We build a spin rinse dryer that washes one cassette of wafers with pure water and spins it dry in hot nitrogen.
We need its slide-in controller module, including the front panel that the operator uses, at 200 a year.

1. Room in the cabinet: 350 mm wide, 60 mm high and 500 mm deep, without mating plugs or loose items. One person draws it out, so 5 kg at most.
2. The cabinet's travel stop fixes to the left side with two M4 screws, 178.5 and 201.5 mm behind the case front and 41.5 and 24.3 mm above its underside. It also needs a flush 4.4 mm hole at 11.7 and 40.7 mm.
3. The rear takes our existing leads: IEC C13 mains, 14-way circular heater plug (shell 17), D plugs of 50, 25 and 15 ways, and a five-way M22 x 1 resistivity probe plug.
4. Supply is 120 V, 60 Hz. It controls heaters of 500 W and 300 W, 4,000 hours a year.
5. It drives twelve 24 V valves of 0.1 A, possibly all at once, and reads eight 24 V contacts.
6. An open door must disable the spin drive, and lost nitrogen must cut the heaters, without software. One failed heater switch must not leave heat on.
7. Show recipe, step, speed, time and resistivity. Store nine recipes. Twelve functions need direct manual control with their state shown, and five machine states need showing.
8. Only authorised staff may edit, without passwords.
9. Gloved operators must feel each key act, at no more than 5 N.
10. Cleanroom, 10 to 40 °C. The front is wiped with water and alcohol. Nothing may flake off.
11. A small screw dropped onto the module must not land on bare live parts. Earth pin to case: 0.1 ohm at most.
12. Fuses, control boards and power parts must be reached from above with hand tools.
13. Mid-priced; reliability comes before the last saving. We are a sheet metal and electronics shop. We do not weld thin sheet, and this volume will not pay for moulds.

The designer's answer:

**What the heaters and valves ask for**

The heaters draw 800 W / 120 V = 6.7 A. With 50 W allowed for the module and valves, the inlet carries 850 / 120 = 7.1 A. The valves need 12 x 0.1 A x 24 V = 29 W. I choose a bought 60 W, 24 V supply, which leaves room for the logic and relay coils.

The other loads are light: a finger on a key, plugs pushed into the rear wall, and a wet cloth. Height and cleanliness shape the case more than strength does.

**One layer in a flat pan**

The boards, supply and relays cover about 48,000 mm² of a floor of 304.8 x 427 mm, or 37%. They can all lie side by side. Stacking a board over the supply is possible: the supply's top is at 34.7 mm, so a 60 mm case would leave about 24 mm above it. But the upper board would then have to come out before the supply could be reached, and floor area is not short. One layer wins and keeps the lid's underside at 50.4 mm.

Apart from the heater socket, mains parts stand on the left and logic on the right. Three floor boards sit on 8 mm standoffs: processor 140 x 110 mm, input-output 140 x 90 mm and mains 86 x 90 mm. The mains leads to the front switch run on a lacing bar along the left wall, away from the signals.

**Stainless sheet with lapped corners**

Painted steel would chip where the module slides, so the case is bare, passivated 304. The chassis is 1.2 mm sheet, laser cut and folded. The side walls end in tabs turned in behind the front and rear walls. At the front, the rivet nuts that take the panel screws also clamp wall and tab together, through 2.6 mm. At the rear, a plug pushed in presses the wall onto its tabs after 0.5 mm. A plug pulled out draws the top of the wall against the lid's rear lip after 0.3 mm. No corner needs welding.

The lid is 1 mm sheet. It slides 3 mm under a lip on the front wall, and four flush screws hold it. The top flanges leave 282 mm between them, so every floor board lifts straight out.

**Letting heat out and keeping screws off the mains**

About 18 W is lost inside, an estimate still to be tested. Floor and lid together offer 2 x 0.305 x 0.427 = 0.26 m². At 6 W/m²K that means a rise of 18 / (0.26 x 6) = 12 K. A fan would add a wearing part and blow particles into the cleanroom, so I use 43 slots, 50.8 x 3.2 mm, all made with one punch on a turret press.

A small screw can pass a 3.2 mm slot. A clear polycarbonate guard, 134 x 184 mm, therefore roofs the mains board and the relays' load terminals. The other bare mains terminals lie ahead of the slots or behind them, and the supply's terminals are covered. The guard leaves the relays' 24 V control terminals and the low-voltage boards open, so no slot lies above those.

**Two ways to switch off a heater**

Temperature control may switch every 10 s: 4,000 h x 360 = 1.4 million operations a year. A power relay's contacts typically last about 100,000 under load. Each heater therefore has a solid-state relay, bolted to the floor on thermal paste to shed its heat.

Solid-state relays can fail shorted, so a 30 A mechanical relay feeds both and opens when something is wrong. The nitrogen contact is wired in series with its coil. The door contact is wired in the same way to a relay that enables the spin drive.

**Sixteen keys behind one film**

Twelve function keys and four editing keys make sixteen. Separate pushbuttons would put sixteen openings in a face that is wiped wet. One 0.1 mm polyester overlay covers keys, lamps and displays, and its only hole is for the key switch, whose flange covers the edge. The legends are printed on its back, where the cloth cannot reach them. The key switch settles who may edit.

Under the overlay lie a 0.25 mm spacer, a 0.25 mm dome retainer, a 0.8 mm keypad board and a 0.1 mm adhesive backing, 1.5 mm with the overlay. The bought snap domes are 0.5 mm tall, the same as spacer plus retainer, so each crown just touches the overlay. Each dome snaps at 2.6 N over 0.35 mm. The films are laser cut, which needs no die.

**A milled bezel that carries the lights**

The front needs a 1.5 mm pocket for the keypad and a floor behind it that stops a pressed key. Folded 1.2 mm sheet cannot hold that pocket. The bezel is milled from flat aluminium bar, 315 x 50 x 6 mm, and leaves 2 mm under the pocket. An extrusion would need its own die for only 63 m a year. Black anodising gives a surface that does not flake.

A 1.2 mm stainless fascia is bonded over the overlay's rim and holds the snap-in rocker.

Thirteen digits show the five values behind one dark red filter, and seventeen lamps show twelve functions and five states. Their board hangs on six standoffs behind the bezel. A black acetal baffle, sawn and drilled from bar, keeps each lamp's light to itself. Between its end standoffs it grows 222.7 mm x 0.00011 x 30 K = 0.7 mm, and its 5 mm holes on 4.2 mm posts give 0.8 mm.

**Order of assembly**

1. Press standoffs, studs and nuts into the chassis and set the rivet nuts.
2. Fit the probe socket, lacing bar and rear connectors. The D sockets are already pressed onto their ribbons.
3. Build the front on the bench: standoffs, backing, keypad board and filter, light pipes, retainer, spacer, domes, overlay, fascia, key switch, baffle, display board.
4. Screw the front to the chassis and snap in the rocker.
5. Fasten supply, relays and boards; connect the harnesses; fit the guard.
6. Test, slide the lid under the front lip and screw it down.

**Check against the brief**

1. Room: met. Width is 315 mm of 350 at the bezel and height 53 mm of 60 at the front lip. Depth is 12.5 + 427 + 12 = 451.5 mm of 500, from lock to plug latch. Mass: to be weighed; I expect about 4 kg of the 5 allowed.
2. Travel stop: met. The two 5 mm holes for the M4 screws and the countersunk 4.4 mm hole are at the given places, and the lacing bar runs below the stop's holes.
3. Rear leads: met, with a standard socket for each.
4. Heaters: the inlet (15 A), rocker (16 A), cut-out (30 A), solid-state relays (25 A) and heater socket (13 A) are rated above their currents, 7.1 A at most. Heating of the mains board's copper and of the relays in a 40 °C room is to be tested.
5. Valves and contacts: to be tested. Everything on together takes an estimated 1.35 A, while the electronic breaker may trip at 1.5 A when warm. That margin is too thin to rest on an estimate and stays open: the current has to be measured, and the breaker changed for one that trips higher when warm, yet still below the supply's 2.5 A. A trip latches until power is switched off.
6. Interlocks: to be tested on the wired circuits.
7. Displays and controls: met on the panel, with thirteen digits, sixteen keys and seventeen lamps. Recipe storage is to be tested.
8. Editing: the key switch gives the permission; that the processor refuses edits without it is to be tested.
9. Key force: to be tested. I expect about 2.8 N at the snap, and 4.1 N at the bottom if the dome's force did not fall.
10. Cleaning: missed at the rocker. The overlay is closed over the contacts, and no sheet is painted. The bought key switch has a black painted body, so whether its paint stands the wiping is to be tested. The rocker and the lock's keyway are open to liquid, so the front must not be sprayed, and even a wet cloth can wet the rocker, which switches 120 V. A sealed one of the same rating must replace it before release. One narrow enough for the bezel's 14 mm opening still has to be found, and the fascia cut to suit; the model has the unsealed one. Operation from 10 to 40 °C is to be tested.
11. Dropped screw: met in a straight fall. One that bounces or rolls off the flat guard is still to be tried; if it reaches live parts, the guard needs a rim. A full pattern of 59 slots would put some over the relays' 24 V control terminals, both side edges of the processor board and the left edge of the input-output board, which the guard does not cover. The lid therefore leaves out the row over the control terminals and the slots over the boards, 16 in all. That takes away 16 / 59 = 27% of the slot area, so the temperature inside has to be measured with this lid. Earth: to be tested. The lead itself adds only 0.07 m x 13 milliohm/m = 0.9 milliohm; the joints decide.
12. Service: met for fuses, floor boards, relays and supply. Four screws free the lid and four the guard. Missed for the display board, which comes out with the front instead. The buyer has to be asked whether that will do; if not, its mounting must change.
13. Cost: not costed; parts and shop hours at 200 a year must be priced before release. There are no moulds and no welds.

One more risk remains open: a single 24 V supply feeds both machine and logic, so the contact inputs are not isolated from it. This saves a second supply but calls for care with the ground returns. The inputs have to be tested with all valves switching, and isolated if they misread.

design.py (build123d, millimetres) builds the pieces and their assembly, and ends with product, the parts list, where each made piece names the folder of its shop programs. Its other words: bodies: what moves as one, the first standing still; joins: how the copies of a body hold; joints: a tree, each at 0 in the pose drawn; holds_by: the pair that keeps a setting, or hand, or load; order: each copy with the way it comes from, and how far; show: about six seconds of the product at work; part_of: the larger machine; in_place: wound, tied or threaded where it sits; yearly: how many are made in a year; spec: the ratings, loads, sizes and flows of such a product; harnesses: wires and cables with their ends, holds and runs, cut to length. Part 1 of 2:

FILE: design.py
"""Spin rinse dryer controller: a stainless pan with a vented cover, a keypad front and five circuit boards."""
from math import cos, radians, sin

from build123d import *


# Chassis; y runs back from its front wall
WIDTH, DEPTH, HEIGHT, WALL = 304.8, 427, 50.4, 1.2  # inside bend radius: one thickness
RELIEF, SEAM, CORNER_W = 3, 0.2, 14  # corners lapped by tabs, not welded
CORNER_Y, RELIEF_L = (WALL + SEAM, DEPTH - WALL - 0.5), 6  # the punch for the side walls passes between the lips
CORNER_LEAD = 8  # the rear tabs are chamfered to swing in under the lip
FLANGE_W, FLANGE_Y = 11.4, (75, 355)  # top flanges for the cover screws
LIP_W, LIP_TOP, REAR_H = 5.5, 53, 50  # the cover goes under the front lip; a lip stiffens the rear wall too
OPENING_X, OPENING_W, OPENING_H = -0.5, 267, 38  # window behind the bezel
STOP_HOLES, STOP_HOLE_D = [(178.5, 41.5), (201.5, 24.3)], 5  # left wall: y, z
SUNK_HOLE, SUNK_HOLE_D, SUNK_D = (11.7, 40.7), 4.4, 6
WALL_STUD_Y, WALL_STUD_SPAN, WALL_STUD_Z = 118.5, 184.5, 22
CLINCH_M3, CLINCH_M35, CLEAR_M3, CLEAR_M35, CLEAR_M4, UNC_4 = 4.2, 4.75, 3.2, 3.9, 4.8, 2.85
CLINCH_BITE = 0.2
COVER_NUT_D, CORNER_NUT_D, NUT_SINK = 5, 5.5, 0.4  # blind rivet nuts, set from outside after folding

# Cover
COVER_T, COVER_W, COVER_BACK, COVER_LIP = 1, 307.4, 428.3, 5.6
COVER_FRONT, COVER_EAR, COVER_NOTCH_W, COVER_RELIEF = 2.5, 0.3, 302.6, 2.5
SLOT_L, SLOT_W, SLOT_PITCH = 50.8, 3.2, (12.7, 63.5)
VENTS = [((-122.2, 76.4), (11, 1)), ((-122.2, 203.4), (10, 3)), ((126.3, 89), (2, 1))]  # first slot, columns and rows; none over bare 24 V parts
COVER_SCREWS = [(x, y) for x in (-146.5, 146.5) for y in (101, 329.6)]
COVER_HOLE_D, COVER_SINK_D, SUNK_HEAD_H = 4.9, 6.3, 0.8

# Front; places on it are x and the height over its middle
MID = 27.4
BEZEL_W, BEZEL_H, BEZEL_T, WEB_T, CHANNEL_H, EDGE_R = 315, 50, 6, 3.5, 42, 1
FASCIA_W, FASCIA_H, FASCIA_T = 314, 41.6, 1.2
FRONT_SCREWS = [(-146.2, 0), (146.2, 0)]
PAD_X, PAD_W, PAD_H, PAD_R, PAD_PLAY = 10.5, 245, 38, 3.2, 0.25
POCKET_W, POCKET_H = 249, FASCIA_H  # the fascia is bonded over the keypad's rim and to the bezel
BACKING_T, KEYPAD_T, RETAINER_T, SPACER_T, OVERLAY_T = 0.1, 0.8, 0.25, 0.25, 0.1  # layers, each film with its adhesive
POCKET = BACKING_T + KEYPAD_T + RETAINER_T + SPACER_T + OVERLAY_T
FLOOR_T = WEB_T - POCKET
ROCKER, ROCKER_CUT, ROCKER_ROOM, ROCKER_THROW, ROCKER_PIVOT = (-124.7, 0), (12, 27.2), (14, 31), 30, -1.2
LOCK, LOCK_D, LOCK_FLATS = (-98, 6.9), 12.2, 11.2  # double-D hole for an M12 key switch
FIELD_X, FIELD_Y, FIELD_UNIT, FIELD_H, FIELD_WEB = -32.3, 5.3, 20.1, 18.6, 1
FIELDS = [(FIELD_X + FIELD_UNIT * (at + n / 2), FIELD_UNIT * n - FIELD_WEB, digits)  # middle, width, digits
          for at, n, digits in [(0, 1, 1), (1, 1, 1), (2, 2, 4), (4, 2, 4), (6, 2, 3)]]
FILTER, FILTER_W, FILTER_H, FILTER_LEDGE = (FIELD_X + 4 * FIELD_UNIT, FIELD_Y), 161.6, 20.2, 1.5
CELL_W, CELL_H, CELL_PITCH, CELL_Y = 12.8, 11, 13.85, -12.1  # the overlay is free over a little more than each printed cell
STATUS_X = [-103 + i * CELL_PITCH for i in range(5)]
FUNCTION_X = [-28.1 + i * CELL_PITCH for i in range(12)]
EDIT_X, EDIT_W, EDIT_H, EDIT_SPAN, EDIT_Y = -62, 37.7, 10.2, 24, (FIELD_Y + 5.7, FIELD_Y - 5.7)
DOME_D, DOME_H, DOME_T, DOME_STROKE = 7, RETAINER_T + SPACER_T, 0.08, 0.35
LAMP_D, LAMP_BORE_D, LAMP_CELL_D = 3.6, 3, 5  # a light pipe brings each lamp up to the overlay
DOMES = [(EDIT_X + s * EDIT_SPAN / 2, y) for y in EDIT_Y for s in (-1, 1)] + [(x + 1.7, CELL_Y) for x in FUNCTION_X]
LAMPS = [(x, CELL_Y) for x in STATUS_X] + [(x - 4.6, CELL_Y) for x in FUNCTION_X]
AIR_WAYS = [(x + CELL_PITCH / 2, CELL_Y) for x in FUNCTION_X[:-1]]  # air under a pressed key passes to its neighbours
TAIL, TAIL_W, TAIL_H = (EDIT_X, FIELD_Y), 16.5, 17  # way for the keypad's plug
PANEL_POSTS = [(x, CELL_Y) for x in (-96.1, -40.1, 43.5, 85, 126.6)] + [(-40.1, 10)]
BAFFLE_X, BAFFLE_L, BAFFLE_W, BAFFLE_T = 12, 238, 10, 7.7  # captive on the standoffs, free to grow when warm
BEZEL_EARTH = (-82, 2)  # this stud bites through the anodising
BAFFLE_HOLES = sorted(at for at in LAMPS + PANEL_POSTS if at[1] == CELL_Y)
DISPLAY_LOW, DISPLAY_HIGH, DISPLAY_STEP = -18.5, 17, (-46, -4.5)  # the board steps round the key switch
KEYS, KEYS_LIFT, KEYS_HEADING, KEY_T, KEY_RING_R = (81, 77), 2.8, 221, 1.4, 8

# Rear wall: x and z of each connector
INLET, INLET_CUT, INLET_SPAN, INLET_T = (-111.5, 30), (27.5, 20), 40, 4  # IEC 60320 C14
HEATER, HEATER_CUT_D, HEATER_SPAN = (114.5, 25), 30.7, 28.6  # circular plastic connector, shell 17
HOST, HOST_SPAN = (65.2, 37), 47.04  # IEC 60807-3 DB-25
DRIVE, DRIVE_SPAN = (16, 37), 33.32  # IEC 60807-3 DA-15
MACHINE, MACHINE_SPAN = (43.4, 13), 61.11  # IEC 60807-3 DD-50
D_CUTS = [(HOST, HOST_SPAN, 11.2), (DRIVE, DRIVE_SPAN, 11.2), (MACHINE, MACHINE_SPAN, 13)]  # place, span, height
D_CUT_INSET, D_HOLE_D, LATCH_T = 5.6, 3.1, 0.3
LATCH_EAR, LATCH_KNEE = (36, 12), (32.7, 7)  # the knees close 0.65 a side behind the 66.93 flange of an IEC 60807-3 DD-50 plug
PORT, PORT_D, PROBE_BORE, PROBE_L = (-24, 23.6), 20.6, 17, 10  # keyed socket of the resistivity probe; open on units without a probe


def pair(at, span):
    return [(at[0] + s * span / 2, at[1]) for s in (-1, 1)]


def corners(at, w, h):
    return [(at[0] + i * w / 2, at[1] + j * h / 2) for i in (-1, 1) for j in (-1, 1)]


PCB_T, POST_H, PCB_INSET = 1.6, 8, 5
PROCESSOR, PROCESSOR_SIZE = (68, 175), (140, 110)
IO, IO_SIZE = (68, 310), (140, 90)
IO_RIBBON_X, DISPLAY_PLUG = 109, (66, -4.5)
MAINS, MAINS_SIZE = (-97, 308), (86, 90)
FUSES, FUSE_PEG_D = [(-27, 12), (-2, -14), (15, -14), (27, -14)], 2.7  # on the mains board: inlet, supply, gas and bowl heater
SUPPLY, SUPPLY_HOLES = (-52, 90), (99, 40)
RELAYS, RELAY_SPAN = [(-94, 182), (-44, 182)], 47.6
CUTOUT, CUTOUT_SPAN = (-72, 405), 43.4  # opens both heaters, should a solid-state relay fail shorted
EARTHS, LUG_T, STAR_T = [(-140, 405), (138, 372), (10, 36)], 0.8, 0.5
TIE_MOUNTS = [(-30, 48, 0), (-26, 275, 90), (-26, 340, 90), (14, 378, 0), (76, 378, 0), (-10, 310, 90)]  # x, y, heading of the bundle
BAR_L, BAR_W, BAR_RISE, BAR_FOOT, BAR_DROP = WALL_STUD_SPAN + 8, 8, 10, 16, 13  # the bar runs below the stop holes
GUARD, GUARD_SIZE, GUARD_T, PILLAR_H = (-73, 276), (134, 184), 1.5, 30  # roof between the vents and bare mains parts
GUARD_POSTS = [(-124, 190), (-12, 190), (-134, 362), (-42, 362)]

# Bodies and terminals of the bought units
ROCKER_L, ROCKER_TAB_PITCH, TAB_L, LOCK_H, LOCK_L = 18, 10, 8, 8, 22
INLET_L, HEATER_L, D_BODY_L = 15, 14, 12
INLET_PINS = [(-7, -2), (7, -2), (0, 2)]  # live, neutral and earth, seen from outside
SUPPLY_L, SUPPLY_BASE, SUPPLY_WIRE_Z = 109, 3, 9
RELAY_H, RELAY_BASE, RELAY_TERMINALS, MOUNT_H, MOUNT_BASE = 20, 3.2, (27, 45), 9.5, 1.5
CUTOUT_H, CUTOUT_BASE, CUTOUT_TABS = 28, 2, {"IN": -12, "OUT": -4, "PLUS": 4, "MINUS": 12}


def board_holes(at, size):
    return corners(at, size[0] - 2 * PCB_INSET, size[1] - 2 * PCB_INSET)


BOARD_POSTS = board_holes(PROCESSOR, PROCESSOR_SIZE) + board_holes(IO, IO_SIZE) + board_holes(MAINS, MAINS_SIZE)
FLOOR_POSTS = BOARD_POSTS + GUARD_POSTS
MOUNT_STUDS = [(x, y) for x, y, _ in TIE_MOUNTS]
SUPPLY_STUDS = corners(SUPPLY, *SUPPLY_HOLES)
RELAY_STUDS = [(x, y + s * RELAY_SPAN / 2) for x, y in RELAYS for s in (-1, 1)]
CUTOUT_STUDS = pair(CUTOUT, CUTOUT_SPAN)
WALL_STUDS = pair((WALL_STUD_Y, WALL_STUD_Z), WALL_STUD_SPAN)
HEATER_SCREWS = corners(HEATER, HEATER_SPAN, HEATER_SPAN)

UP, DOWN = (Align.CENTER, Align.CENTER, Align.MIN), (Align.CENTER, Align.CENTER, Align.MAX)
CUT = Mode.SUBTRACT


# ---------------------------------------------------------------- shared sketches
def circles(places, d):
    with BuildSketch() as s:
        with Locations(*places):
            Circle(d / 2)
    return s.sketch


def windows(places, w, h, r):
    with BuildSketch() as s:
        with Locations(*places):
            RectangleRounded(w, h, r)
    return s.sketch


def folded(points, t):
    """Section of a sheet whose outside follows the points, bent at a radius of one thickness."""
    with BuildSketch() as s:
        with BuildLine():
            FilletPolyline(*points, radius=2 * t)
            offset(amount=t, side=Side.LEFT)
        make_face()
    return s.sketch


def double_d(at, d, flats):
    with BuildSketch() as s:
        with Locations(at):
            Circle(d / 2)
            Rectangle(flats, d, mode=Mode.INTERSECT)
        fillet(s.vertices(), 2.2)
    return s.sketch


def d_shape(w, h):
    with BuildSketch() as s:
        Trapezoid(w, h, 80, rotation=180)
        fillet(s.vertices(), 2.4)
    return s.sketch


def rear_cutouts():
    with BuildSketch() as s:
        add(windows([INLET], *INLET_CUT, 1))
        add(circles(pair(INLET, INLET_SPAN), CLINCH_M35))
        add(circles([HEATER], HEATER_CUT_D))
        add(circles(HEATER_SCREWS, CLEAR_M35))
        add(circles([PORT], PORT_D))
        for at, span, h in D_CUTS:
            add(windows([at], span - D_CUT_INSET, h, 2.5))
            add(circles(pair(at, span), D_HOLE_D))
    return s.sketch


def front_cutouts():
    return windows([(OPENING_X, MID - 1)], OPENING_W, OPENING_H, 2)


def left_cutouts():
    with BuildSketch() as s:
        add(circles(STOP_HOLES, STOP_HOLE_D))
        add(circles(WALL_STUDS, 3))
    return s.sketch


def floor_cutouts():
    with BuildSketch() as s:  # seats of the pressed-in fasteners
        add(circles(FLOOR_POSTS, CLINCH_M3))
        add(circles(SUPPLY_STUDS + MOUNT_STUDS + CUTOUT_STUDS, 3))
        add(circles(RELAY_STUDS + EARTHS, 4))
    return s.sketch


def bar_lugs(span):
    with BuildSketch() as s:
        with Locations(*pair((0, BAR_DROP / 2), span)):
            SlotCenterToCenter(BAR_DROP, BAR_W, rotation=90)
        add(circles(pair((0, BAR_DROP), span), CLEAR_M35), mode=CUT)
    return s.sketch


def keypad_openings():
    with BuildSketch() as s:
        add(windows([TAIL], TAIL_W, TAIL_H, 2.2))
        add(windows([FILTER], FILTER_W - 2 * FILTER_LEDGE, FILTER_H - 2 * FILTER_LEDGE, 2.2))
    return s.sketch


def bezel_openings():
    with BuildSketch() as s:
        add(windows([ROCKER], *ROCKER_ROOM, 2.2))
        add(double_d(LOCK, LOCK_D, LOCK_FLATS))
        add(keypad_openings())
    return s.sketch


def keypad_layer(t, *cutouts):
    with BuildPart() as p:
        with BuildSketch():
            add(windows([(PAD_X, 0)], POCKET_W - 2 * PAD_PLAY, POCKET_H - 2 * PAD_PLAY, PAD_R))
            for cutout in circles([LOCK], LOCK_D + 2 * PAD_PLAY), *cutouts:
                add(cutout, mode=CUT)
        extrude(amount=t)
    return p.part


# ---------------------------------------------------------------- made pieces
def make_chassis():
    x, (near, far) = WIDTH / 2, CORNER_Y
    with BuildPart() as p:
        with BuildSketch(Plane.XZ):  # floor and side walls with their top flanges
            add(folded([(FLANGE_W - x, HEIGHT), (-x, HEIGHT), (-x, 0), (x, 0), (x, HEIGHT), (x - FLANGE_W, HEIGHT)], WALL))
        extrude(amount=-DEPTH)
        for end, flange_end in zip((0, DEPTH), FLANGE_Y):
            with Locations((0, end, HEIGHT)):
                Box(WIDTH, 2 * abs(flange_end - end), 2 * RELIEF, mode=CUT)
            with Locations((0, end, 0)):
                Box(WIDTH, 2 * RELIEF_L, HEIGHT, align=UP, mode=CUT)
        with BuildPart() as tabs:  # the tabs back the end walls; the bezel's nuts rivet the front ones
            with BuildSketch(Plane.XY.offset(RELIEF)):
                add(folded([(x - CORNER_W, near), (x, near), (x, far), (x - CORNER_W, far)], WALL))
            extrude(amount=HEIGHT - 2 * RELIEF)
            chamfer(tabs.edges().filter_by(Axis.Y).group_by(Axis.Y)[-1].sort_by(Axis.Z)[-1], CORNER_LEAD)
            mirror(about=Plane.YZ)
        with BuildPart():  # front and rear walls with their lips
            with BuildSketch(Plane.YZ):
                add(folded([(LIP_W, LIP_TOP), (0, LIP_TOP), (0, 0), (DEPTH, 0), (DEPTH, REAR_H), (DEPTH - LIP_W, REAR_H)], WALL))
            extrude(amount=x - WALL - SEAM, both=True)
            with Locations(*pair((0, DEPTH / 2), WIDTH)):
                Box(2 * RELIEF, DEPTH, 2 * RELIEF, mode=CUT)
        for plane, cutouts in ((Plane.XY, floor_cutouts()), (Plane.XZ, front_cutouts()),
                               (Plane.XZ.offset(-DEPTH), rear_cutouts()), (Plane.YZ.offset(-x), left_cutouts())):
            with BuildSketch(plane):
                add(cutouts)
            extrude(amount=WALL, both=True, mode=CUT)
        with Locations(*[(*at, HEIGHT) for at in COVER_SCREWS]):
            CounterSinkHole(COVER_NUT_D / 2, COVER_NUT_D / 2 + NUT_SINK, WALL, 90)
        with Locations(*[front(at) for at in FRONT_SCREWS]):
            CounterSinkHole(CORNER_NUT_D / 2, CORNER_NUT_D / 2 + NUT_SINK, near + WALL, 90)
        with Locations(Location((-x, *SUNK_HOLE), (0, -90, 0))):
            CounterSinkHole(SUNK_HOLE_D / 2, SUNK_D / 2, WALL, 90)
    return p.part


def make_cover():
    x, top, rim = COVER_W / 2, COVER_T, COVER_T - COVER_LIP
    with BuildPart() as p:
        with BuildSketch(Plane.XZ.offset(-COVER_EAR)):  # top and side lips
            add(folded([(x, rim), (x, top), (-x, top), (-x, rim)], COVER_T))
        extrude(amount=COVER_EAR - COVER_BACK)
        with Locations((0, COVER_BACK, top)):
            Box(COVER_W, 2 * COVER_RELIEF, 2 * COVER_RELIEF, mode=CUT)
        Box(COVER_NOTCH_W, 2 * COVER_FRONT, COVER_T, align=UP, mode=CUT)
        with BuildPart():  # rear lip
            with BuildSketch(Plane.YZ):
                add(folded([(COVER_BACK, rim), (COVER_BACK, top), (COVER_FRONT, top)], COVER_T))
            extrude(amount=x - COVER_T - SEAM, both=True)
            with Locations((-x, 0, top), (x, 0, top)):
                Box(2 * COVER_RELIEF, 2 * COVER_BACK, 2 * COVER_RELIEF, mode=CUT)
        with BuildSketch():
            for first, count in VENTS:
                with Locations(first), GridLocations(*SLOT_PITCH, *count, align=Align.MIN):
                    SlotOverall(SLOT_L, SLOT_W, rotation=90)
        extrude(amount=COVER_T, mode=CUT)
        with Locations(*[(*at, top) for at in COVER_SCREWS]):
            CounterSinkHole(COVER_HOLE_D / 2, COVER_SINK_D / 2, COVER_T, 90)
    return p.part


def make_bezel():
    with BuildPart() as p:
        Box(BEZEL_W, BEZEL_H, BEZEL_T, align=UP)
        with Locations((0, 0, WEB_T)):
            Box(BEZEL_W, CHANNEL_H, BEZEL_T, align=UP, mode=CUT)
        fillet(p.edges().filter_by(Axis.X).group_by(Axis.Z)[-1], EDGE_R)
        with BuildSketch(Plane.XY.offset(WEB_T)):  # pocket for the keypad
            add(windows([(PAD_X, 0)], POCKET_W, POCKET_H, PAD_R))
        extrude(amount=-POCKET, mode=CUT)
        with BuildSketch():  # openings behind the fascia and the keypad
            add(bezel_openings())
            add(circles(LAMPS, LAMP_BORE_D))
            add(circles(PANEL_POSTS, CLINCH_M3))
            add(circles([BEZEL_EARTH], 4))
            add(circles(FRONT_SCREWS, CLEAR_M35))
        extrude(amount=WEB_T, mode=CUT)
    return p.part


def make_fascia():
    with BuildPart() as p:
        with BuildSketch():
            RectangleRounded(FASCIA_W, FASCIA_H, 0.5)
            add(windows([(PAD_X, 0)], PAD_W, PAD_H, PAD_R), mode=CUT)
            add(windows([ROCKER], *ROCKER_CUT, 0.4), mode=CUT)
            add(circles(FRONT_SCREWS, CLEAR_M35), mode=CUT)
        extrude(amount=FASCIA_T)
    return p.part


def make_overlay():
    """One unbroken clear film over keys, lamps and displays; its legends are printed on the back."""
    return keypad_layer(OVERLAY_T)


def make_dome_spacer():
    """Adhesive on both faces. It carries the overlay, lets it flex over each key, and keeps each lamp's light in its cell."""
    return keypad_layer(SPACER_T, windows([(x, CELL_Y) for x in STATUS_X + FUNCTION_X], CELL_W, CELL_H, 0.6),
                        windows([(EDIT_X, y) for y in EDIT_Y], EDIT_W, EDIT_H, 1.5),
                        *[windows([(x, FIELD_Y)], w, FIELD_H, 1.5) for x, w, _ in FIELDS])


def make_dome_retainer():
    """Keeps the rim of each dome on its pads; the crowns stand through it and touch the overlay."""
    return keypad_layer(RETAINER_T, circles(DOMES, DOME_D + 0.3), circles(LAMPS, LAMP_D), windows(AIR_WAYS, 4, 1, 0.2),
                        windows([FILTER], FILTER_W - FILTER_LEDGE, FIELD_H, 1.5))


def make_keypad_board():
    return keypad_layer(KEYPAD_T, circles(LAMPS, LAMP_D), windows([FILTER], FILTER_W + 2 * PAD_PLAY, FILTER_H + 2 * PAD_PLAY, 2))


def make_keypad_backing():
    """Adhesive on both faces. It bonds board and filter to the bezel, and insulates the board's tracks from it."""
    return keypad_layer(BACKING_T, circles(LAMPS, LAMP_D), keypad_openings())


def make_display_filter():
    with BuildPart() as p:
        with BuildSketch():
            RectangleRounded(FILTER_W, FILTER_H, 2)
        extrude(amount=KEYPAD_T)
    return p.part


def make_lamp_baffle():
    with BuildPart() as p:
        with BuildSketch():
            with Locations((BAFFLE_X, CELL_Y)):
                Rectangle(BAFFLE_L, BAFFLE_W)
            add(circles(BAFFLE_HOLES, LAMP_CELL_D), mode=CUT)
        extrude(amount=BAFFLE_T)
    return p.part


def make_display_board():
    left, right = BAFFLE_X - BAFFLE_L / 2, BAFFLE_X + BAFFLE_L / 2
    step_x, step_y = DISPLAY_STEP
    with BuildPart() as p:
        with BuildSketch() as s:
            Polygon((left, DISPLAY_LOW), (right, DISPLAY_LOW), (right, DISPLAY_HIGH), (step_x, DISPLAY_HIGH),
                    (step_x, step_y), (left, step_y), align=None)
            fillet(s.vertices(), 1.5)
            add(circles(PANEL_POSTS, CLEAR_M3), mode=CUT)
        extrude(amount=PCB_T)
    return p.part


def floor_board(size):
    with BuildPart() as p:
        with BuildSketch():
            RectangleRounded(*size, 2)
            add(circles(board_holes((0, 0), size), CLEAR_M3), mode=CUT)
        extrude(amount=PCB_T)
    return p.part


def make_processor_board():
    return floor_board(PROCESSOR_SIZE)


def make_io_board():
    return floor_board(IO_SIZE)


def make_mains_board():
    with BuildPart() as p:
        add(floor_board(MAINS_SIZE))
        with Locations(*FUSES):
            Hole(FUSE_PEG_D / 2)
    return p.part


def make_lacing_bar():
    """Carries the mains leads along the left wall, away from the signals."""
    end, knee, low, high = BAR_L / 2, BAR_L / 2 - BAR_FOOT, WALL / 2, BAR_RISE + WALL / 2
    with BuildPart() as p:
        with BuildLine(Plane.XZ) as middle:
            FilletPolyline((-end, low), (-knee, low), (-knee, high), (knee, high), (knee, low), (end, low), radius=1.5 * WALL)
        with BuildSketch(Plane.YZ.offset(-end)):
            Rectangle(BAR_W, WALL, align=(Align.CENTER, Align.MIN))
        sweep(path=middle.wire())
        with BuildSketch():
            add(bar_lugs(WALL_STUD_SPAN))
        extrude(amount=WALL)
    return p.part


def make_mains_guard():
    with BuildPart() as p:
        with BuildSketch():
            add(windows([GUARD], *GUARD_SIZE, 3))
            add(circles(GUARD_POSTS, CLEAR_M35), mode=CUT)
        extrude(amount=GUARD_T)
    return p.part


# ---------------------------------------------------------------- bought units
def make_rocker_body():
    w, h = ROCKER_CUT[0] - 0.3, ROCKER_CUT[1] - 0.3
    with BuildPart() as p:
        with BuildSketch():
            RectangleRounded(14.5, 30, 1.2)
        extrude(amount=2.5)
        chamfer(p.edges().group_by(Axis.Z)[-1], 0.8)
        Box(w, h, ROCKER_L, align=DOWN)
        with BuildSketch(Plane.YZ):  # snap wings
            Polygon((h / 2 - 1, -FASCIA_T), (h / 2 - 1, -8), (h / 2, -8), (h / 2 + 0.7, -FASCIA_T), align=None)
            mirror(about=Plane.YZ)
        extrude(amount=3, both=True)
        with Locations((0, 0, ROCKER_PIVOT)):
            Cylinder(10, 10.1, rotation=(0, 90, 0), mode=CUT)
        with Locations((0, 0, -ROCKER_L)), GridLocations(0, ROCKER_TAB_PITCH, 1, 3):
            Box(6.3, 0.8, TAB_L, align=DOWN)
    return p.part


def make_rocker_paddle():
    r, w, tip, valley = 9.8, 9.8, 42, 4.6
    x, y = r * cos(radians(tip)), r * sin(radians(tip))
    with BuildPart() as p:
        with BuildSketch(Plane.YZ):
            Circle(r)
            Polygon((0, valley), (x, y), (x, r), (-x, r), (-x, y), align=None, mode=CUT)
            with PolarLocations(r, 4, tip - 28, 28):  # grooves on the raised end
                Circle(0.3, mode=CUT)
        extrude(amount=w / 2, both=True)
        with Locations(Plane((0, -0.6 * x, valley + 0.6 * (y - valley)), (1, 0, 0), (0, y - valley, x))):
            with GridLocations(1.5, 1.4, 6, 3):  # pips that spread the light
                Cone(0.55, 0.2, 0.3, align=UP)
    return p.part


def make_key_switch():
    with BuildPart() as p:
        Box(17.5, 17.5, 1.5, align=UP)
        Box(15.5, 15.5, LOCK_H, align=UP)
        chamfer(p.edges().group_by(Axis.Z)[-1], 0.5)
        with BuildSketch():
            add(double_d((0, 0), 12, LOCK_FLATS - 0.2))
        extrude(amount=-LOCK_L)
        with Locations((0, 0, LOCK_H)):
            Cylinder(4.55, 18, align=DOWN, mode=CUT)
        with Locations((0, 0, -LOCK_L)), GridLocations(5, 0, 2, 1):  # solder lugs
            Box(0.5, 2, 4, align=DOWN)
    return p.part


def make_key_plug():
    with BuildPart() as p:
        Cylinder(6.3, 1, align=UP)
        fillet(p.edges().group_by(Axis.Z)[-1], 0.6)
        Cylinder(4.5, 18, align=DOWN)
        Cone(1.6, 2.6, 1, align=UP, mode=CUT)
        with Locations((0, -0.8, 1)):
            Box(2, 6, 17, align=DOWN, mode=CUT)
    return p.part


def make_key():
    with BuildPart() as p:
        with BuildSketch() as s:
            Polygon((-4, -3), (3, -8.5), (17, -8.5), (18, -3), (18, 3), (17, 8.5), (3, 8.5), (-4, 3), align=None)
            fillet(s.vertices(), 2)
            Polygon((17, -2.6), (33, -2.6), (35, -0.5), (32, 2.4), (30, 1), (28, 2.6), (26, 1.4), (24, 2.6), (22, 0.8),
                    (20, 2.6), (17, 2.6), align=None)
            Circle(2.6, mode=CUT)
        extrude(amount=KEY_T)
    return p.part


def make_key_ring():
    with BuildPart() as p:
        Torus(KEY_RING_R, 0.35)
    return p.part


def make_dome():
    r = DOME_D / 2
    with BuildPart() as p:
        with BuildSketch(Plane.XZ):
            with BuildLine():
                TangentArc((0, DOME_H), (r, DOME_T), tangent=(1, 0))
                TangentArc((0, DOME_H - DOME_T), (r, 0), tangent=(1, 0))
                Line((r, 0), (r, DOME_T))
                Line((0, DOME_H - DOME_T), (0, DOME_H))
            make_face()
        revolve()
        with Locations((0, 0, DOME_STROKE)):  # contact dimple
            Cone(0.2, 0.5, 0.1, align=UP)
    return p.part


def make_light_pipe():
    with BuildPart() as p:
        Cylinder(LAMP_D / 2 - 0.15, 1, align=UP)
        Cylinder(LAMP_BORE_D / 2 + 0.05, 3.2, align=DOWN)
    return p.part


def make_mains_inlet():
    with BuildPart() as p:
        with BuildSketch() as s:
            Polygon((-28, 0), (-13, -11), (13, -11), (28, 0), (13, 11), (-13, 11), align=None)
            fillet(s.vertices(), 5)
            add(circles(pair((0, 0), INLET_SPAN), CLEAR_M35), mode=CUT)
        extrude(amount=INLET_T)
        with BuildSketch():
            RectangleRounded(30.5, 22.5, 4)
        extrude(amount=INLET_T + 1)
        with BuildSketch():
            RectangleRounded(INLET_CUT[0] - 0.5, INLET_CUT[1] - 0.5, 2)
        extrude(amount=-INLET_L)
        with BuildSketch(Plane.XY.offset(INLET_T + 1)) as mouth:  # IEC 60320 C14
            Rectangle(24.4, 16.4)
            chamfer(mouth.vertices().group_by(Axis.Y)[-1], 4.5)
            fillet(mouth.vertices().group_by(Axis.Y)[0], 2)
        extrude(amount=-17, mode=CUT)
        for (x, y), length in zip(INLET_PINS, (12, 12, 15)):
            with Locations((x, y, INLET_T - 16)):
                Box(2, 4, length, align=UP)
            with Locations((x, 2 * y, -INLET_L)):
                Box(6.3, 0.8, TAB_L, align=DOWN)
    return p.part


def make_heater_socket():
    nose = 11
    with BuildPart() as p:
        with BuildSketch():  # flange with threaded inserts
            RectangleRounded(36.4, 36.4, 3.5)
            add(circles(corners((0, 0), HEATER_SPAN, HEATER_SPAN), 3.5), mode=CUT)
        extrude(amount=-5)
        Cylinder(11.9, HEATER_L, align=DOWN)
        Cylinder(15, 2.5, align=UP)
        Cylinder(13, nose, align=UP)
        with Locations(*[(0, 0, z) for z in (4.5, 6.5, 8.5)]):
            Cylinder(13.7, 1)
        with BuildSketch(Plane.XY.offset(nose)):
            Circle(11)
            for angle, w in (90, 3.5), (0, 1.6), (185, 1.6), (230, 1.6), (310, 1.6):  # keyways
                with PolarLocations(11, 1, angle):
                    Rectangle(2, w)
            Circle(9.2, mode=CUT)
            for y, n in (5.4, 3), (1.8, 4), (-1.8, 4), (-5.4, 3):
                with Locations((0, y)), GridLocations(3.9, 0, n, 1):
                    Circle(1.4)
        extrude(amount=-8, mode=CUT)
    return p.part


def make_d_socket(span, rows):
    """IEC 60807-3 socket for ribbon cable, with 4-40 nuts in its flange; z = 0 is the flange's front."""
    more = 2.84 * (len(rows) - 2)
    with BuildPart() as p:
        with BuildSketch():
            RectangleRounded(span + 6, 12.5 + more, 1)
        extrude(amount=-1)
        Box(span - 7, 9 + more, D_BODY_L, align=DOWN)
        with Locations((0, 0, -D_BODY_L)):  # the clamp that presses the ribbon on
            Box(1.27 * sum(rows) + 6, 9 + more, 5, align=UP)
        with BuildSketch():
            add(d_shape(span - 7.8, 7.9 + more))
            for i, n in enumerate(rows):
                with Locations((0, 1.42 + more / 2 - 2.84 * i)), GridLocations(2.77, 0, n, 1):
                    Circle(0.65, mode=CUT)
        extrude(amount=6.2)
        with GridLocations(span, 0, 2, 1):
            Cylinder(2.6, 4, align=DOWN)
            Hole(UNC_4 / 2, 4)
    return p.part


def make_plug_latch():
    (x, top), (knee_x, knee_z), half = LATCH_EAR, LATCH_KNEE, 8
    with BuildPart() as p:
        with BuildSketch(Plane.XZ):  # sprung ears, folded back into a lead-in and a knee
            add(folded([(0, 0), (x, 0), (x, top), (x - 1.2, top), LATCH_KNEE, (knee_x + 1.3, knee_z - 1.3)], LATCH_T))
            mirror(about=Plane.YZ)
        extrude(amount=6.5, both=True)
        with BuildSketch(Plane.YZ):  # turned-up edges
            add(folded([(-half, 2.5), (-half, 0), (half, 0), (half, 2.5)], LATCH_T))
        extrude(amount=32, both=True)
        with BuildSketch():
            add(d_shape(MACHINE_SPAN - D_CUT_INSET, 12.8))  # passes the plug's shell
            add(circles(pair((0, 0), MACHINE_SPAN), D_HOLE_D))
        extrude(amount=LATCH_T, mode=CUT)
        with Locations((0, 0, LATCH_T)), GridLocations(MACHINE_SPAN, 0, 2, 1):  # notches pass the screws' heads
            Cylinder(2.8, top, align=UP, mode=CUT)
    return p.part


def make_probe_socket():
    with BuildPart() as p:
        Cylinder(14, 2, align=UP)
        chamfer(p.edges().group_by(Axis.Z)[-1], 0.6)
        Cylinder(11, 8, align=UP)  # M22 x 1 coupling thread
        Cylinder(10, PROBE_L, align=DOWN)
        Cylinder(PROBE_BORE / 2, 8, align=UP, mode=CUT)
        with BuildSketch():
            add(double_d((0, 0), PROBE_BORE, PROBE_BORE - 1))
        extrude(amount=-PROBE_L, mode=CUT)
        with Locations((0, PROBE_BORE / 2, 2)):  # keyway
            Box(2.4, 2.4, 6, align=UP, mode=CUT)
    return p.part


def make_probe_insert():
    with BuildPart() as p:
        with BuildSketch():
            add(double_d((0, 0), PROBE_BORE, PROBE_BORE - 1))
        extrude(amount=-PROBE_L)
        with BuildSketch():
            Circle(PROBE_BORE / 2 - 1)
            with PolarLocations(4.5, 5, 90):
                Circle(0.8, mode=CUT)
        extrude(amount=7)
    return p.part


def make_power_supply():
    with BuildPart() as p:
        with BuildSketch():
            RectangleRounded(SUPPLY_L, 52, 3)
            add(circles(corners((0, 0), *SUPPLY_HOLES), 3.5), mode=CUT)
        extrude(amount=SUPPLY_BASE)
        Box(85, 52, 33.5, align=UP)
        Box(SUPPLY_L - 4, 18, 2 * SUPPLY_WIRE_Z, align=UP)  # a covered screw terminal at each end
    return p.part


def make_heater_relay():
    with BuildPart() as p:
        with BuildSketch():
            RectangleRounded(44.5, 57.2, 2)
        extrude(amount=RELAY_H)
        with GridLocations(0, RELAY_SPAN, 1, 2):
            Hole(CLEAR_M4 / 2)
            with Locations((0, 0, RELAY_BASE)):
                Box(14, 14, RELAY_H, align=UP, mode=CUT)
        with Locations((0, 0, RELAY_H)), GridLocations(*RELAY_TERMINALS, 2, 2):  # terminal screws
            Cylinder(2, LUG_T, align=UP)
            with Locations((0, 0, LUG_T)):
                Cylinder(3.5, 2.4, align=UP)
    return p.part


def make_cutout_relay():
    with BuildPart() as p:
        with BuildSketch():
            RectangleRounded(51, 12, 3)
            add(circles(pair((0, 0), CUTOUT_SPAN), CLEAR_M35), mode=CUT)
        extrude(amount=CUTOUT_BASE)
        Box(32.5, 27.4, CUTOUT_H, align=UP)
        with Locations(*[(x, 0, CUTOUT_H) for x in CUTOUT_TABS.values()]):
            Box(0.8, 6.3, TAB_L, align=UP)
    return p.part


def make_tie_mount():
    with BuildPart() as p:
        Box(14, 14, MOUNT_H, align=UP)
        with Locations((0, 0, MOUNT_H)):
            CounterBoreHole(CLEAR_M3 / 2, 5.25, MOUNT_H - MOUNT_BASE)
        with Locations((0, 0, MOUNT_H - 1.2)):  # the tie passes over the nut
            Box(4.5, 14, 1.4, align=DOWN, mode=CUT)
    return p.part


# ---------------------------------------------------------------- fasteners
def cross_recess(top, size):
    with BuildPart() as p:
        for plane in Plane.XZ, Plane.YZ:
            with BuildSketch(plane):
                Polygon((-size / 2, top), (-0.4, top - 0.45 * size), (0.4, top - 0.45 * size), (size / 2, top), align=None)
            extrude(amount=0.4, both=True)
    return p.part


def make_pan_screw(d, length, head_d, head_h, slotted=False):
    with BuildPart() as p:
        Cylinder(head_d / 2, head_h, align=UP)
        fillet(p.edges().group_by(Axis.Z)[-1], 0.55 * head_h)
        Cylinder(d / 2, length, align=DOWN)
        if slotted:
            with Locations((0, 0, head_h)):
                Box(head_d, 0.3 * d, head_h, mode=CUT)
        else:
            add(cross_recess(head_h, 1.1 * d), mode=CUT)
    return p.part


def make_cover_screw():
    with BuildPart() as p:
        Cone(COVER_SINK_D / 2 - SUNK_HEAD_H, COVER_SINK_D / 2, SUNK_HEAD_H, align=DOWN)
        Cylinder(1.5, 8, align=DOWN)
        add(cross_recess(0, 3.4), mode=CUT)
    return p.part


def make_hex_post(d, flats, h, tapped):
    with BuildPart() as p:
        with BuildSketch():
            RegularPolygon(flats / 2, 6, major_radius=False)
        extrude(amount=h)
        Cylinder(d / 2, 6, align=DOWN)
        with Locations((0, 0, h)):
            Cylinder(d / 2, tapped, align=DOWN, mode=CUT)
    return p.part


def make_nut(d, flats, h, collar=0):
    with BuildPart() as p:
        with BuildSketch():
            RegularPolygon(flats / 2, 6, major_radius=False)
        extrude(amount=h)
        Cylinder(flats / 2 - 0.2, h + collar, align=UP)
        Hole(d / 2)
    return p.part


def make_clinch_nut(d, shank_d, body_d):
    with BuildPart() as p:
        Cylinder(body_d / 2, 1.5, align=UP)
        Cylinder(shank_d / 2, 0.9, align=DOWN)
        Hole(d / 2)
    return p.part


def make_rivet_nut(d, body_d, grip):
    """As set: the head lies flush, and the sleeve has bulged behind the sheet."""
    with BuildPart() as p:
        Cone(body_d / 2, body_d / 2 + NUT_SINK, NUT_SINK, align=DOWN)
        Cylinder(body_d / 2, grip + 5, align=DOWN)
        with Locations((0, 0, -grip)):
            Cylinder(body_d / 2 + 0.8, 1, align=DOWN)
        CounterBoreHole(d / 2, body_d / 2 - 0.5, grip + 1)
    return p.part


def make_round(d, length, bore=0):
    """Stud, standoff or washer."""
    with BuildPart() as p:
        Cylinder(d / 2, length, align=UP)
        if bore:
            Hole(bore / 2)
    return p.part


# ---------------------------------------------------------------- assembly
def front(at=(0, 0), out=0):
    """On the front, z toward the operator, `out` from the back of the bezel."""
    return Location((at[0], -out, MID + at[1]), (90, 0, 0))


def rear(at, out=0):
    """On the rear wall, z outward, `out` from its outer face."""
    return Plane((at[0], DEPTH + out, at[1]), (-1, 0, 0), (0, 1, 0)).location


def left(at, inward=0):
    """On the left wall, z inward from its outer face."""
    return Plane((inward - WIDTH / 2, *at), (0, 1, 0), (1, 0, 0)).location

FACE, PAD_FACE, CONTACTS, FLIP = WEB_T + FASCIA_T, WEB_T, FLOOR_T + BACKING_T + KEYPAD_T, Rot(180, 0, 0)
CORNER_GRIP = CORNER_Y[0] + WALL

if __name__ == "__main__":
    dome, light_pipe, key, relay, tie_mount = make_dome(), make_light_pipe(), make_key(), make_heater_relay(), make_tie_mount()
    jack_post, pillar = make_hex_post(UNC_4, 4.75, 4.8, 4), make_hex_post(3, 5.5, PILLAR_H, 8)
    board_screw, cover_screw = make_pan_screw(3, 6, 5.6, 2.4), make_cover_screw()
    slotted_screw, latch_screw = make_pan_screw(3.5, 8, 7, 2.1, True), make_pan_screw(UNC_4, 6.35, 5.2, 1.7, True)
    floor_post, panel_post = make_round(CLINCH_M3, POST_H, 3), make_round(CLINCH_M3, FLOOR_T + POST_H, 3)
    short_stud, stud_m3, stud_m4, relay_stud = make_round(3, 8), make_round(3, 10), make_round(4, 10), make_round(4, 12)
    star_washer = make_round(8, STAR_T, 4.3)
    lock_nut_m3, lock_nut_m4, nut_m4 = make_nut(3, 5.5, 2.4, 1.6), make_nut(4, 7, 3.2, 1.8), make_nut(4, 7, 3.2)
    cover_nut, corner_nut = make_rivet_nut(3, COVER_NUT_D, WALL), make_rivet_nut(3.5, CORNER_NUT_D, CORNER_GRIP)
    wall_nut = make_clinch_nut(3.5, CLINCH_M35 + CLINCH_BITE, 7.1)
    keys = Location((*KEYS, HEIGHT + COVER_T + KEYS_LIFT), KEYS_HEADING) * Rot(0, 4, 0) * Rot(11.5, 0, 0)
    assembly = Compound(children=[
        Location() * make_chassis(),  # Chassis-1
        Location((0, 0, HEIGHT)) * make_cover(),  # Cover-1
        front() * make_bezel(),  # Bezel-1
        front(out=WEB_T) * make_fascia(),  # Fascia-1
        front(out=FLOOR_T) * make_keypad_backing(),  # Keypad backing-1
        front(out=FLOOR_T + BACKING_T) * make_keypad_board(),  # Keypad board-1
        front(FILTER, FLOOR_T + BACKING_T) * make_display_filter(),  # Display filter-1
        front(out=CONTACTS) * make_dome_retainer(),  # Dome retainer-1
        front(out=CONTACTS + RETAINER_T) * make_dome_spacer(),  # Dome spacer-1
        *[front(at, CONTACTS) * dome for at in DOMES],  # Snap dome
        *[front(at, FLOOR_T) * light_pipe for at in LAMPS],  # Light pipe
        front(out=PAD_FACE - OVERLAY_T) * make_overlay(),  # Overlay-1
        front(out=-BAFFLE_T) * make_lamp_baffle(),  # Lamp baffle-1
        front(out=-POST_H - PCB_T) * make_display_board(),  # Display board-1
        *[front(at, FLOOR_T) * FLIP * panel_post for at in PANEL_POSTS],  # Panel standoff
        *[front(at, -POST_H - PCB_T) * FLIP * board_screw for at in PANEL_POSTS],  # Display screw
        front(ROCKER, FACE) * make_rocker_body(),  # Rocker switch-1
        front(ROCKER, FACE + ROCKER_PIVOT) * Rot(ROCKER_THROW / 2, 0, 0) * make_rocker_paddle(),  # Rocker paddle-1
        front(LOCK, PAD_FACE) * make_key_switch(),  # Key switch-1
        front(LOCK, PAD_FACE + LOCK_H) * make_key_plug(),  # Key plug-1
        front(LOCK) * FLIP * make_nut(12, 15, 3),  # Key switch nut-1
        front(FRONT_SCREWS[0], FACE) * Rot(0, 0, 20) * make_pan_screw(3.5, 12.7, 7, 2.6),  # Front cross screw-1
        front(FRONT_SCREWS[1], FACE) * Rot(0, 0, 25) * make_pan_screw(3.5, 12.7, 7, 2.1, True),  # Front slotted screw-1
        rear(INLET) * make_mains_inlet(),  # Mains inlet-1
        *[rear(at, INLET_T) * Rot(0, 0, a) * slotted_screw for at, a in zip(pair(INLET, INLET_SPAN), (0, 90))],  # Slotted screw
        rear(HEATER, -WALL) * make_heater_socket(),  # Heater socket-1
        *[rear(at) * Rot(0, 0, a) * slotted_screw for at, a in zip(HEATER_SCREWS, (55, 55, 125, 135))],  # Slotted screw
        rear(HOST, -WALL) * make_d_socket(HOST_SPAN, (13, 12)),  # Host socket-1
        rear(DRIVE, -WALL) * make_d_socket(DRIVE_SPAN, (8, 7)),  # Drive socket-1
        *[rear(at) * jack_post for at in pair(HOST, HOST_SPAN) + pair(DRIVE, DRIVE_SPAN)],  # Jack post
        rear(MACHINE, -WALL) * make_d_socket(MACHINE_SPAN, (17, 16, 17)),  # Machine socket-1
        rear(MACHINE) * make_plug_latch(),  # Plug latch-1
        *[rear(at, LATCH_T) * Rot(0, 0, 40) * latch_screw for at in pair(MACHINE, MACHINE_SPAN)],  # Latch screw
        rear(PORT) * make_probe_socket(),  # Probe socket-1
        rear(PORT) * make_probe_insert(),  # Probe insert-1
        rear(PORT, -WALL) * FLIP * make_nut(20, 23, 3),  # Probe socket nut-1
        *[rear(at, -WALL) * FLIP * wall_nut for at in pair(INLET, INLET_SPAN)],  # Wall nut
        *[front(at) * corner_nut for at in FRONT_SCREWS],  # Corner nut
        *[Location((*at, HEIGHT)) * cover_nut for at in COVER_SCREWS],  # Cover nut
        *[Location((*at, HEIGHT + COVER_T), 40) * cover_screw for at in COVER_SCREWS],  # Cover screw
        *[Location(at) * floor_post for at in FLOOR_POSTS],  # Floor standoff
        Location((*PROCESSOR, POST_H)) * make_processor_board(),  # Processor board-1
        Location((*IO, POST_H)) * make_io_board(),  # IO board-1
        Location((*MAINS, POST_H)) * make_mains_board(),  # Mains board-1
        *[Location((*at, POST_H + PCB_T)) * board_screw for at in BOARD_POSTS],  # Board screw
        *[Location((*at, POST_H)) * pillar for at in GUARD_POSTS],  # Guard pillar
        Location((0, 0, POST_H + PILLAR_H)) * make_mains_guard(),  # Mains guard-1
        *[Location((*at, POST_H + PILLAR_H + GUARD_T)) * board_screw for at in GUARD_POSTS],  # Guard screw
        Location((*SUPPLY, WALL)) * make_power_supply(),  # Power supply-1
        *[Location(at) * stud_m3 for at in SUPPLY_STUDS],  # Supply stud
        *[Location((*at, WALL + SUPPLY_BASE)) * lock_nut_m3 for at in SUPPLY_STUDS],  # Supply nut
        *[Location((*at, WALL)) * relay for at in RELAYS],  # Solid state relay
        *[Location(at) * relay_stud for at in RELAY_STUDS],  # Relay stud
        *[Location((*at, WALL + RELAY_BASE)) * lock_nut_m4 for at in RELAY_STUDS],  # Relay nut
        Location((*CUTOUT, WALL)) * make_cutout_relay(),  # Cutout relay-1
        *[Location(at) * short_stud for at in CUTOUT_STUDS],  # Cutout stud
        *[Location((*at, WALL + CUTOUT_BASE)) * lock_nut_m3 for at in CUTOUT_STUDS],  # Cutout nut
        *[Location(at) * stud_m4 for at in EARTHS],  # Earth stud
        *[Location((*at, WALL)) * star_washer for at in EARTHS],  # Star washer
        *[Location((*at, WALL + STAR_T + LUG_T)) * nut_m4 for at in EARTHS],  # Earth nut
        front(BEZEL_EARTH, FLOOR_T) * FLIP * stud_m4,  # Earth stud-4
        front(BEZEL_EARTH) * FLIP * star_washer,  # Star washer-4
        front(BEZEL_EARTH, -STAR_T - LUG_T) * FLIP * nut_m4,  # Earth nut-4
        left((WALL_STUD_Y, WALL_STUD_Z - BAR_DROP), WALL) * make_lacing_bar(),  # Lacing bar-1
        *[left(at) * short_stud for at in WALL_STUDS],  # Bar stud
        *[left(at, 2 * WALL) * lock_nut_m3 for at in WALL_STUDS],  # Bar nut
        *[Location((x, y, WALL), a) * tie_mount for x, y, a in TIE_MOUNTS],  # Tie mount
        *[Location(at) * short_stud for at in MOUNT_STUDS],  # Mount stud
        *[Location((*at, WALL + MOUNT_BASE)) * lock_nut_m3 for at in MOUNT_STUDS],  # Mount nut
        keys * key,  # Key-1
        keys * Location((0, 0, KEY_T), -12) * key,  # Key-2
        keys * Location((0.4, -0.2, 1.5), 150) * Rot(0, 10, 0) * Location((KEY_RING_R, 0, 0), (36, 0, 0)) * make_key_ring(),  # Key ring-1
    ])


# ---------------------------------------------------------------- product
def copies(name, last, first=1):
    return [f"{name}-{i}" for i in range(first, last + 1)]


def put(names, way, travel=60):
    return {"put": [names] if isinstance(names, str) else names, "from": way, "travel": travel}


def made(folder, material, finish):
    return {"folder": folder, "material": material, "finish": finish}


def unit(name, material, finish, grams, *threads):
    return {"bought": name, "material": material, "finish": finish, "grams": grams, "threads": list(threads)}


def clinching(size):
    """Hardened, as it must be harder than the sheet that it is pressed into."""
    return {"bought": size, "material": "stainless steel 420", "finish": "stainless steel"}


def thread(male, d, pitch, z0, z1, at=(0, 0)):
    return {"male": male, "d": d, "pitch": pitch, "from": [*at, z0], "to": [*at, z1]}


def rivet_nut(size, d, pitch, grip):
    return {**unit(f"blind rivet nut {size}, small countersunk head", STAINLESS, "stainless steel", 0.8,
                   thread(False, d, pitch, -grip - 1, -grip - 5)), "set": True}


ABOVE, BELOW, AHEAD, BEHIND, LEFT, RIGHT = [0, 0, 1], [0, 0, -1], [0, -1, 0], [0, 1, 0], [-1, 0, 0], [1, 0, 0]
STAINLESS = "stainless steel 304"
ROCKER_NAME = "snap-in rocker switch with neon lamp, 16 A 125 V"
LOCK_NAME = "key switch M12, two positions with detent, 1 A 28 V"
PROBE_NAME = "circular panel socket M20, keyed, 5 ways, with solder cups"
TABS_Y, LUGS_Y, INLET_TABS_Y = ROCKER_L + TAB_L / 2 - FACE, LOCK_L + 4 - PAD_FACE, DEPTH - INLET_L - TAB_L / 2


def plug(board, ref, **more):
    return {"board": f"{board} board-1", "ref": ref, **more}


def terminals(on, by, out, **pins):
    return {"on": on, "by": by, "at": [sum(c) / len(pins) for c in zip(*pins.values())], "out": out, "pins": pins}


def inlet_tab(pin):
    x, y = INLET_PINS[pin]
    return {"on": "Mains inlet-1", "by": "spade 6.3", "at": [INLET[0] - x, INLET_TABS_Y, INLET[1] + 2 * y], "out": AHEAD,
            "row": ABOVE}


def supply_end(side, first, second):
    x, y, z = SUPPLY[0] + side * (SUPPLY_L / 2 - 2), SUPPLY[1], WALL + SUPPLY_WIRE_Z
    return terminals("Power supply-1", "ferrule", [side, 0, 0], **{first: [x, y - 3.75, z], second: [x, y + 3.75, z]})


def relay_lug(n, side, end):
    """The load terminals lie at the rear end, the control terminals at the front."""
    (x, y), (w, l) = RELAYS[n - 1], RELAY_TERMINALS
    return {"on": f"Solid state relay-{n}", "by": "fork M4", "at": [x + side * w / 2, y + end * l / 2, WALL + RELAY_H],
            "out": [0, end, 0], "row": ABOVE}


def cutout_tabs(*names):
    return terminals("Cutout relay-1", "flag 6.3", AHEAD,
                     **{name: [CUTOUT[0] + CUTOUT_TABS[name], CUTOUT[1], WALL + CUTOUT_H + TAB_L] for name in names})


def earth_lug(n, out):
    return {"on": f"Earth stud-{n}", "by": "ring M4", "at": [*EARTHS[n - 1], WALL + STAR_T], "out": out, "row": ABOVE}


def floor_tie(n, bundle_d):
    x, y, heading = TIE_MOUNTS[n - 1]
    return {"tie": f"Tie mount-{n}", "at": [x, y, WALL + MOUNT_H + bundle_d / 2], "along": BEHIND if heading else RIGHT}


def bar_tie(y, bundle_d):
    return {"tie": "Lacing bar-1", "at": [2 * WALL + BAR_RISE + (bundle_d - WIDTH) / 2, y, WALL_STUD_Z - BAR_DROP], "along": BEHIND}


def ribbon(name, ways, first, second, length, *way):
    return {"name": name, "after": WIRED, "ends": {"a": first, "b": second}, "runs": [{"via": ["a", length, *way, "b"], "dressed": bool(way)}],
            "cables": [{"kind": f"ribbon {ways}-way", "from": "a", "to": "b", "amps": 0.3}]}


def socket_end(name, ways, at):
    """The socket is pressed onto the ribbon at the bench."""
    return {"on": "Chassis-1", "drawn": f"{name} socket-1", "by": f"D-sub {ways}", "at": [at[0], DEPTH - WALL - D_BODY_L, at[1]],
            "out": AHEAD, "row": RIGHT}


WIRED = "Board screw-1"
HARNESSES = [
    {"name": "Inlet", "after": WIRED, "ends": {"l": inlet_tab(0), "n": inlet_tab(1), "j1": plug("Mains", "J1", out=BEHIND)},
     "runs": [["l", 46, "j1"], ["n", 42, "j1"]],
     "wires": [["L", "l.1", "j1.2", "AWG16 black 600 V", 7.1], ["N", "n.1", "j1.1", "AWG16 white 600 V", 7.1]]},
    {"name": "Earth", "after": WIRED, "ends": {"e": inlet_tab(2), "stud": earth_lug(1, AHEAD)},
     "runs": [["e", 70, "stud"]], "wires": [["PE", "e.1", "stud.1", "AWG16 green-yellow 600 V"]]},
    {"name": "Bezel earth", "after": WIRED,
     "ends": {"bezel": {"on": "Earth stud-4", "by": "ring M4", "at": [BEZEL_EARTH[0], STAR_T, MID + BEZEL_EARTH[1]],
                        "out": RIGHT, "row": BEHIND}, "stud": earth_lug(3, LEFT)},
     "runs": [["bezel", 90, [-54, 16, 26], "stud"]], "wires": [["PE", "bezel.1", "stud.1", "AWG18 green-yellow 600 V"]]},
    {"name": "Switch", "after": WIRED,
     "ends": {"rocker": terminals("Rocker switch-1", "spade 6.3", BEHIND,
                                  **{pin: [ROCKER[0], TABS_Y, MID + i * ROCKER_TAB_PITCH] for i, pin in enumerate(("IN", "OUT", "LAMP"), -1)}),
              "supply": supply_end(-1, "L", "N"), "j2": plug("Mains", "J2", out=AHEAD), "j3": plug("Mains", "J3", out=AHEAD)},
     "holds": {"t1": bar_tie(75, 6), "t2": bar_tie(145, 7.6), "t3": bar_tie(190, 7.6), "y": {"at": [-135, 125, 9], "along": BEHIND}},
     "runs": [["rocker", 54, "t1", 51, "y", 20, "t2", 46, "t3", 80, "j2"], ["supply", 50, "y"], ["t3", 90, "j3"]],
     "wires": [["L_FUSED", "j2.1", "rocker.IN", "AWG16 black 600 V", 7.1], ["L_ON", "rocker.OUT", "j2.3", "AWG16 red 600 V", 7.1],
               ["N", "j2.2", "rocker.LAMP", "AWG18 white 600 V", 0.01],
               ["L_SUPPLY", "j3.1", "supply.L", "AWG20 black 600 V", 0.8], ["N", "j3.2", "supply.N", "AWG20 white 600 V", 0.8]]},
    {"name": "Relay feed", "after": WIRED,
     "ends": {"j4": plug("Mains", "J4", out=AHEAD), "r1": relay_lug(1, 1, 1), "r2": relay_lug(2, -1, 1)},
     "runs": [["j4", 46, "r1"], ["j4", 52, "r2"]],
     "wires": [["L_GAS", "j4.1", "r1.1", "AWG18 red 600 V", 4.2], ["L_BOWL", "j4.2", "r2.1", "AWG18 red 600 V", 2.5]]},
    {"name": "Heaters", "after": WIRED,
     "ends": {"r1": relay_lug(1, -1, 1), "r2": relay_lug(2, 1, 1), "j5": plug("Mains", "J5", out=BEHIND), "stud": earth_lug(2, LEFT),
              "socket": terminals("Heater socket-1", "ferrule", AHEAD, **{
                  pin: [HEATER[0] + x, DEPTH - WALL - HEATER_L, HEATER[1] + z]
                  for pin, x, z in (("H1", -3.9, 5.4), ("H2", 3.9, 5.4), ("N1", -5.85, -1.8), ("N2", 0, -5.4), ("PE", 5.85, -1.8))})},
     "holds": {"t1": floor_tie(2, 6.6), "t2": floor_tie(3, 6.6), "t3": floor_tie(4, 7.3), "t4": floor_tie(5, 7.3),
               "y1": {"at": [-27, 252, 17], "along": BEHIND}, "y2": {"at": [-4, 378, 14], "along": RIGHT}},
     "runs": [["r1", 100, [-76, 232, 30], "y1"], ["r2", 39, "y1"], ["j5", 90, "y2"], ["stud", 50, "socket"],
              {"via": ["y1", 25, "t1", 66, "t2", 49, "y2", 18, "t3", 63, "t4", 56, "socket"], "cover": "sleeve"}],
     "wires": [["GAS", "r1.1", "socket.H1", "AWG18 orange 600 V", 4.2], ["BOWL", "r2.1", "socket.H2", "AWG18 yellow 600 V", 2.5],
               ["N", "j5.1", "socket.N1", "AWG18 white 600 V", 4.2], ["N", "j5.2", "socket.N2", "AWG18 white 600 V", 2.5],
               ["PE", "stud.1", "socket.PE", "AWG18 green-yellow 600 V"]]},
    {"name": "24 V", "after": WIRED, "ends": {"supply": supply_end(1, "PLUS", "MINUS"), "j1": plug("Processor", "J1")},
     "runs": [["supply", 80, [16, 120, 32], "j1"]],
     "wires": [["+24V", "supply.PLUS", "j1.1", "AWG20 blue", 1.5], ["PGND", "supply.MINUS", "j1.2", "AWG20 grey", 1.5]]},
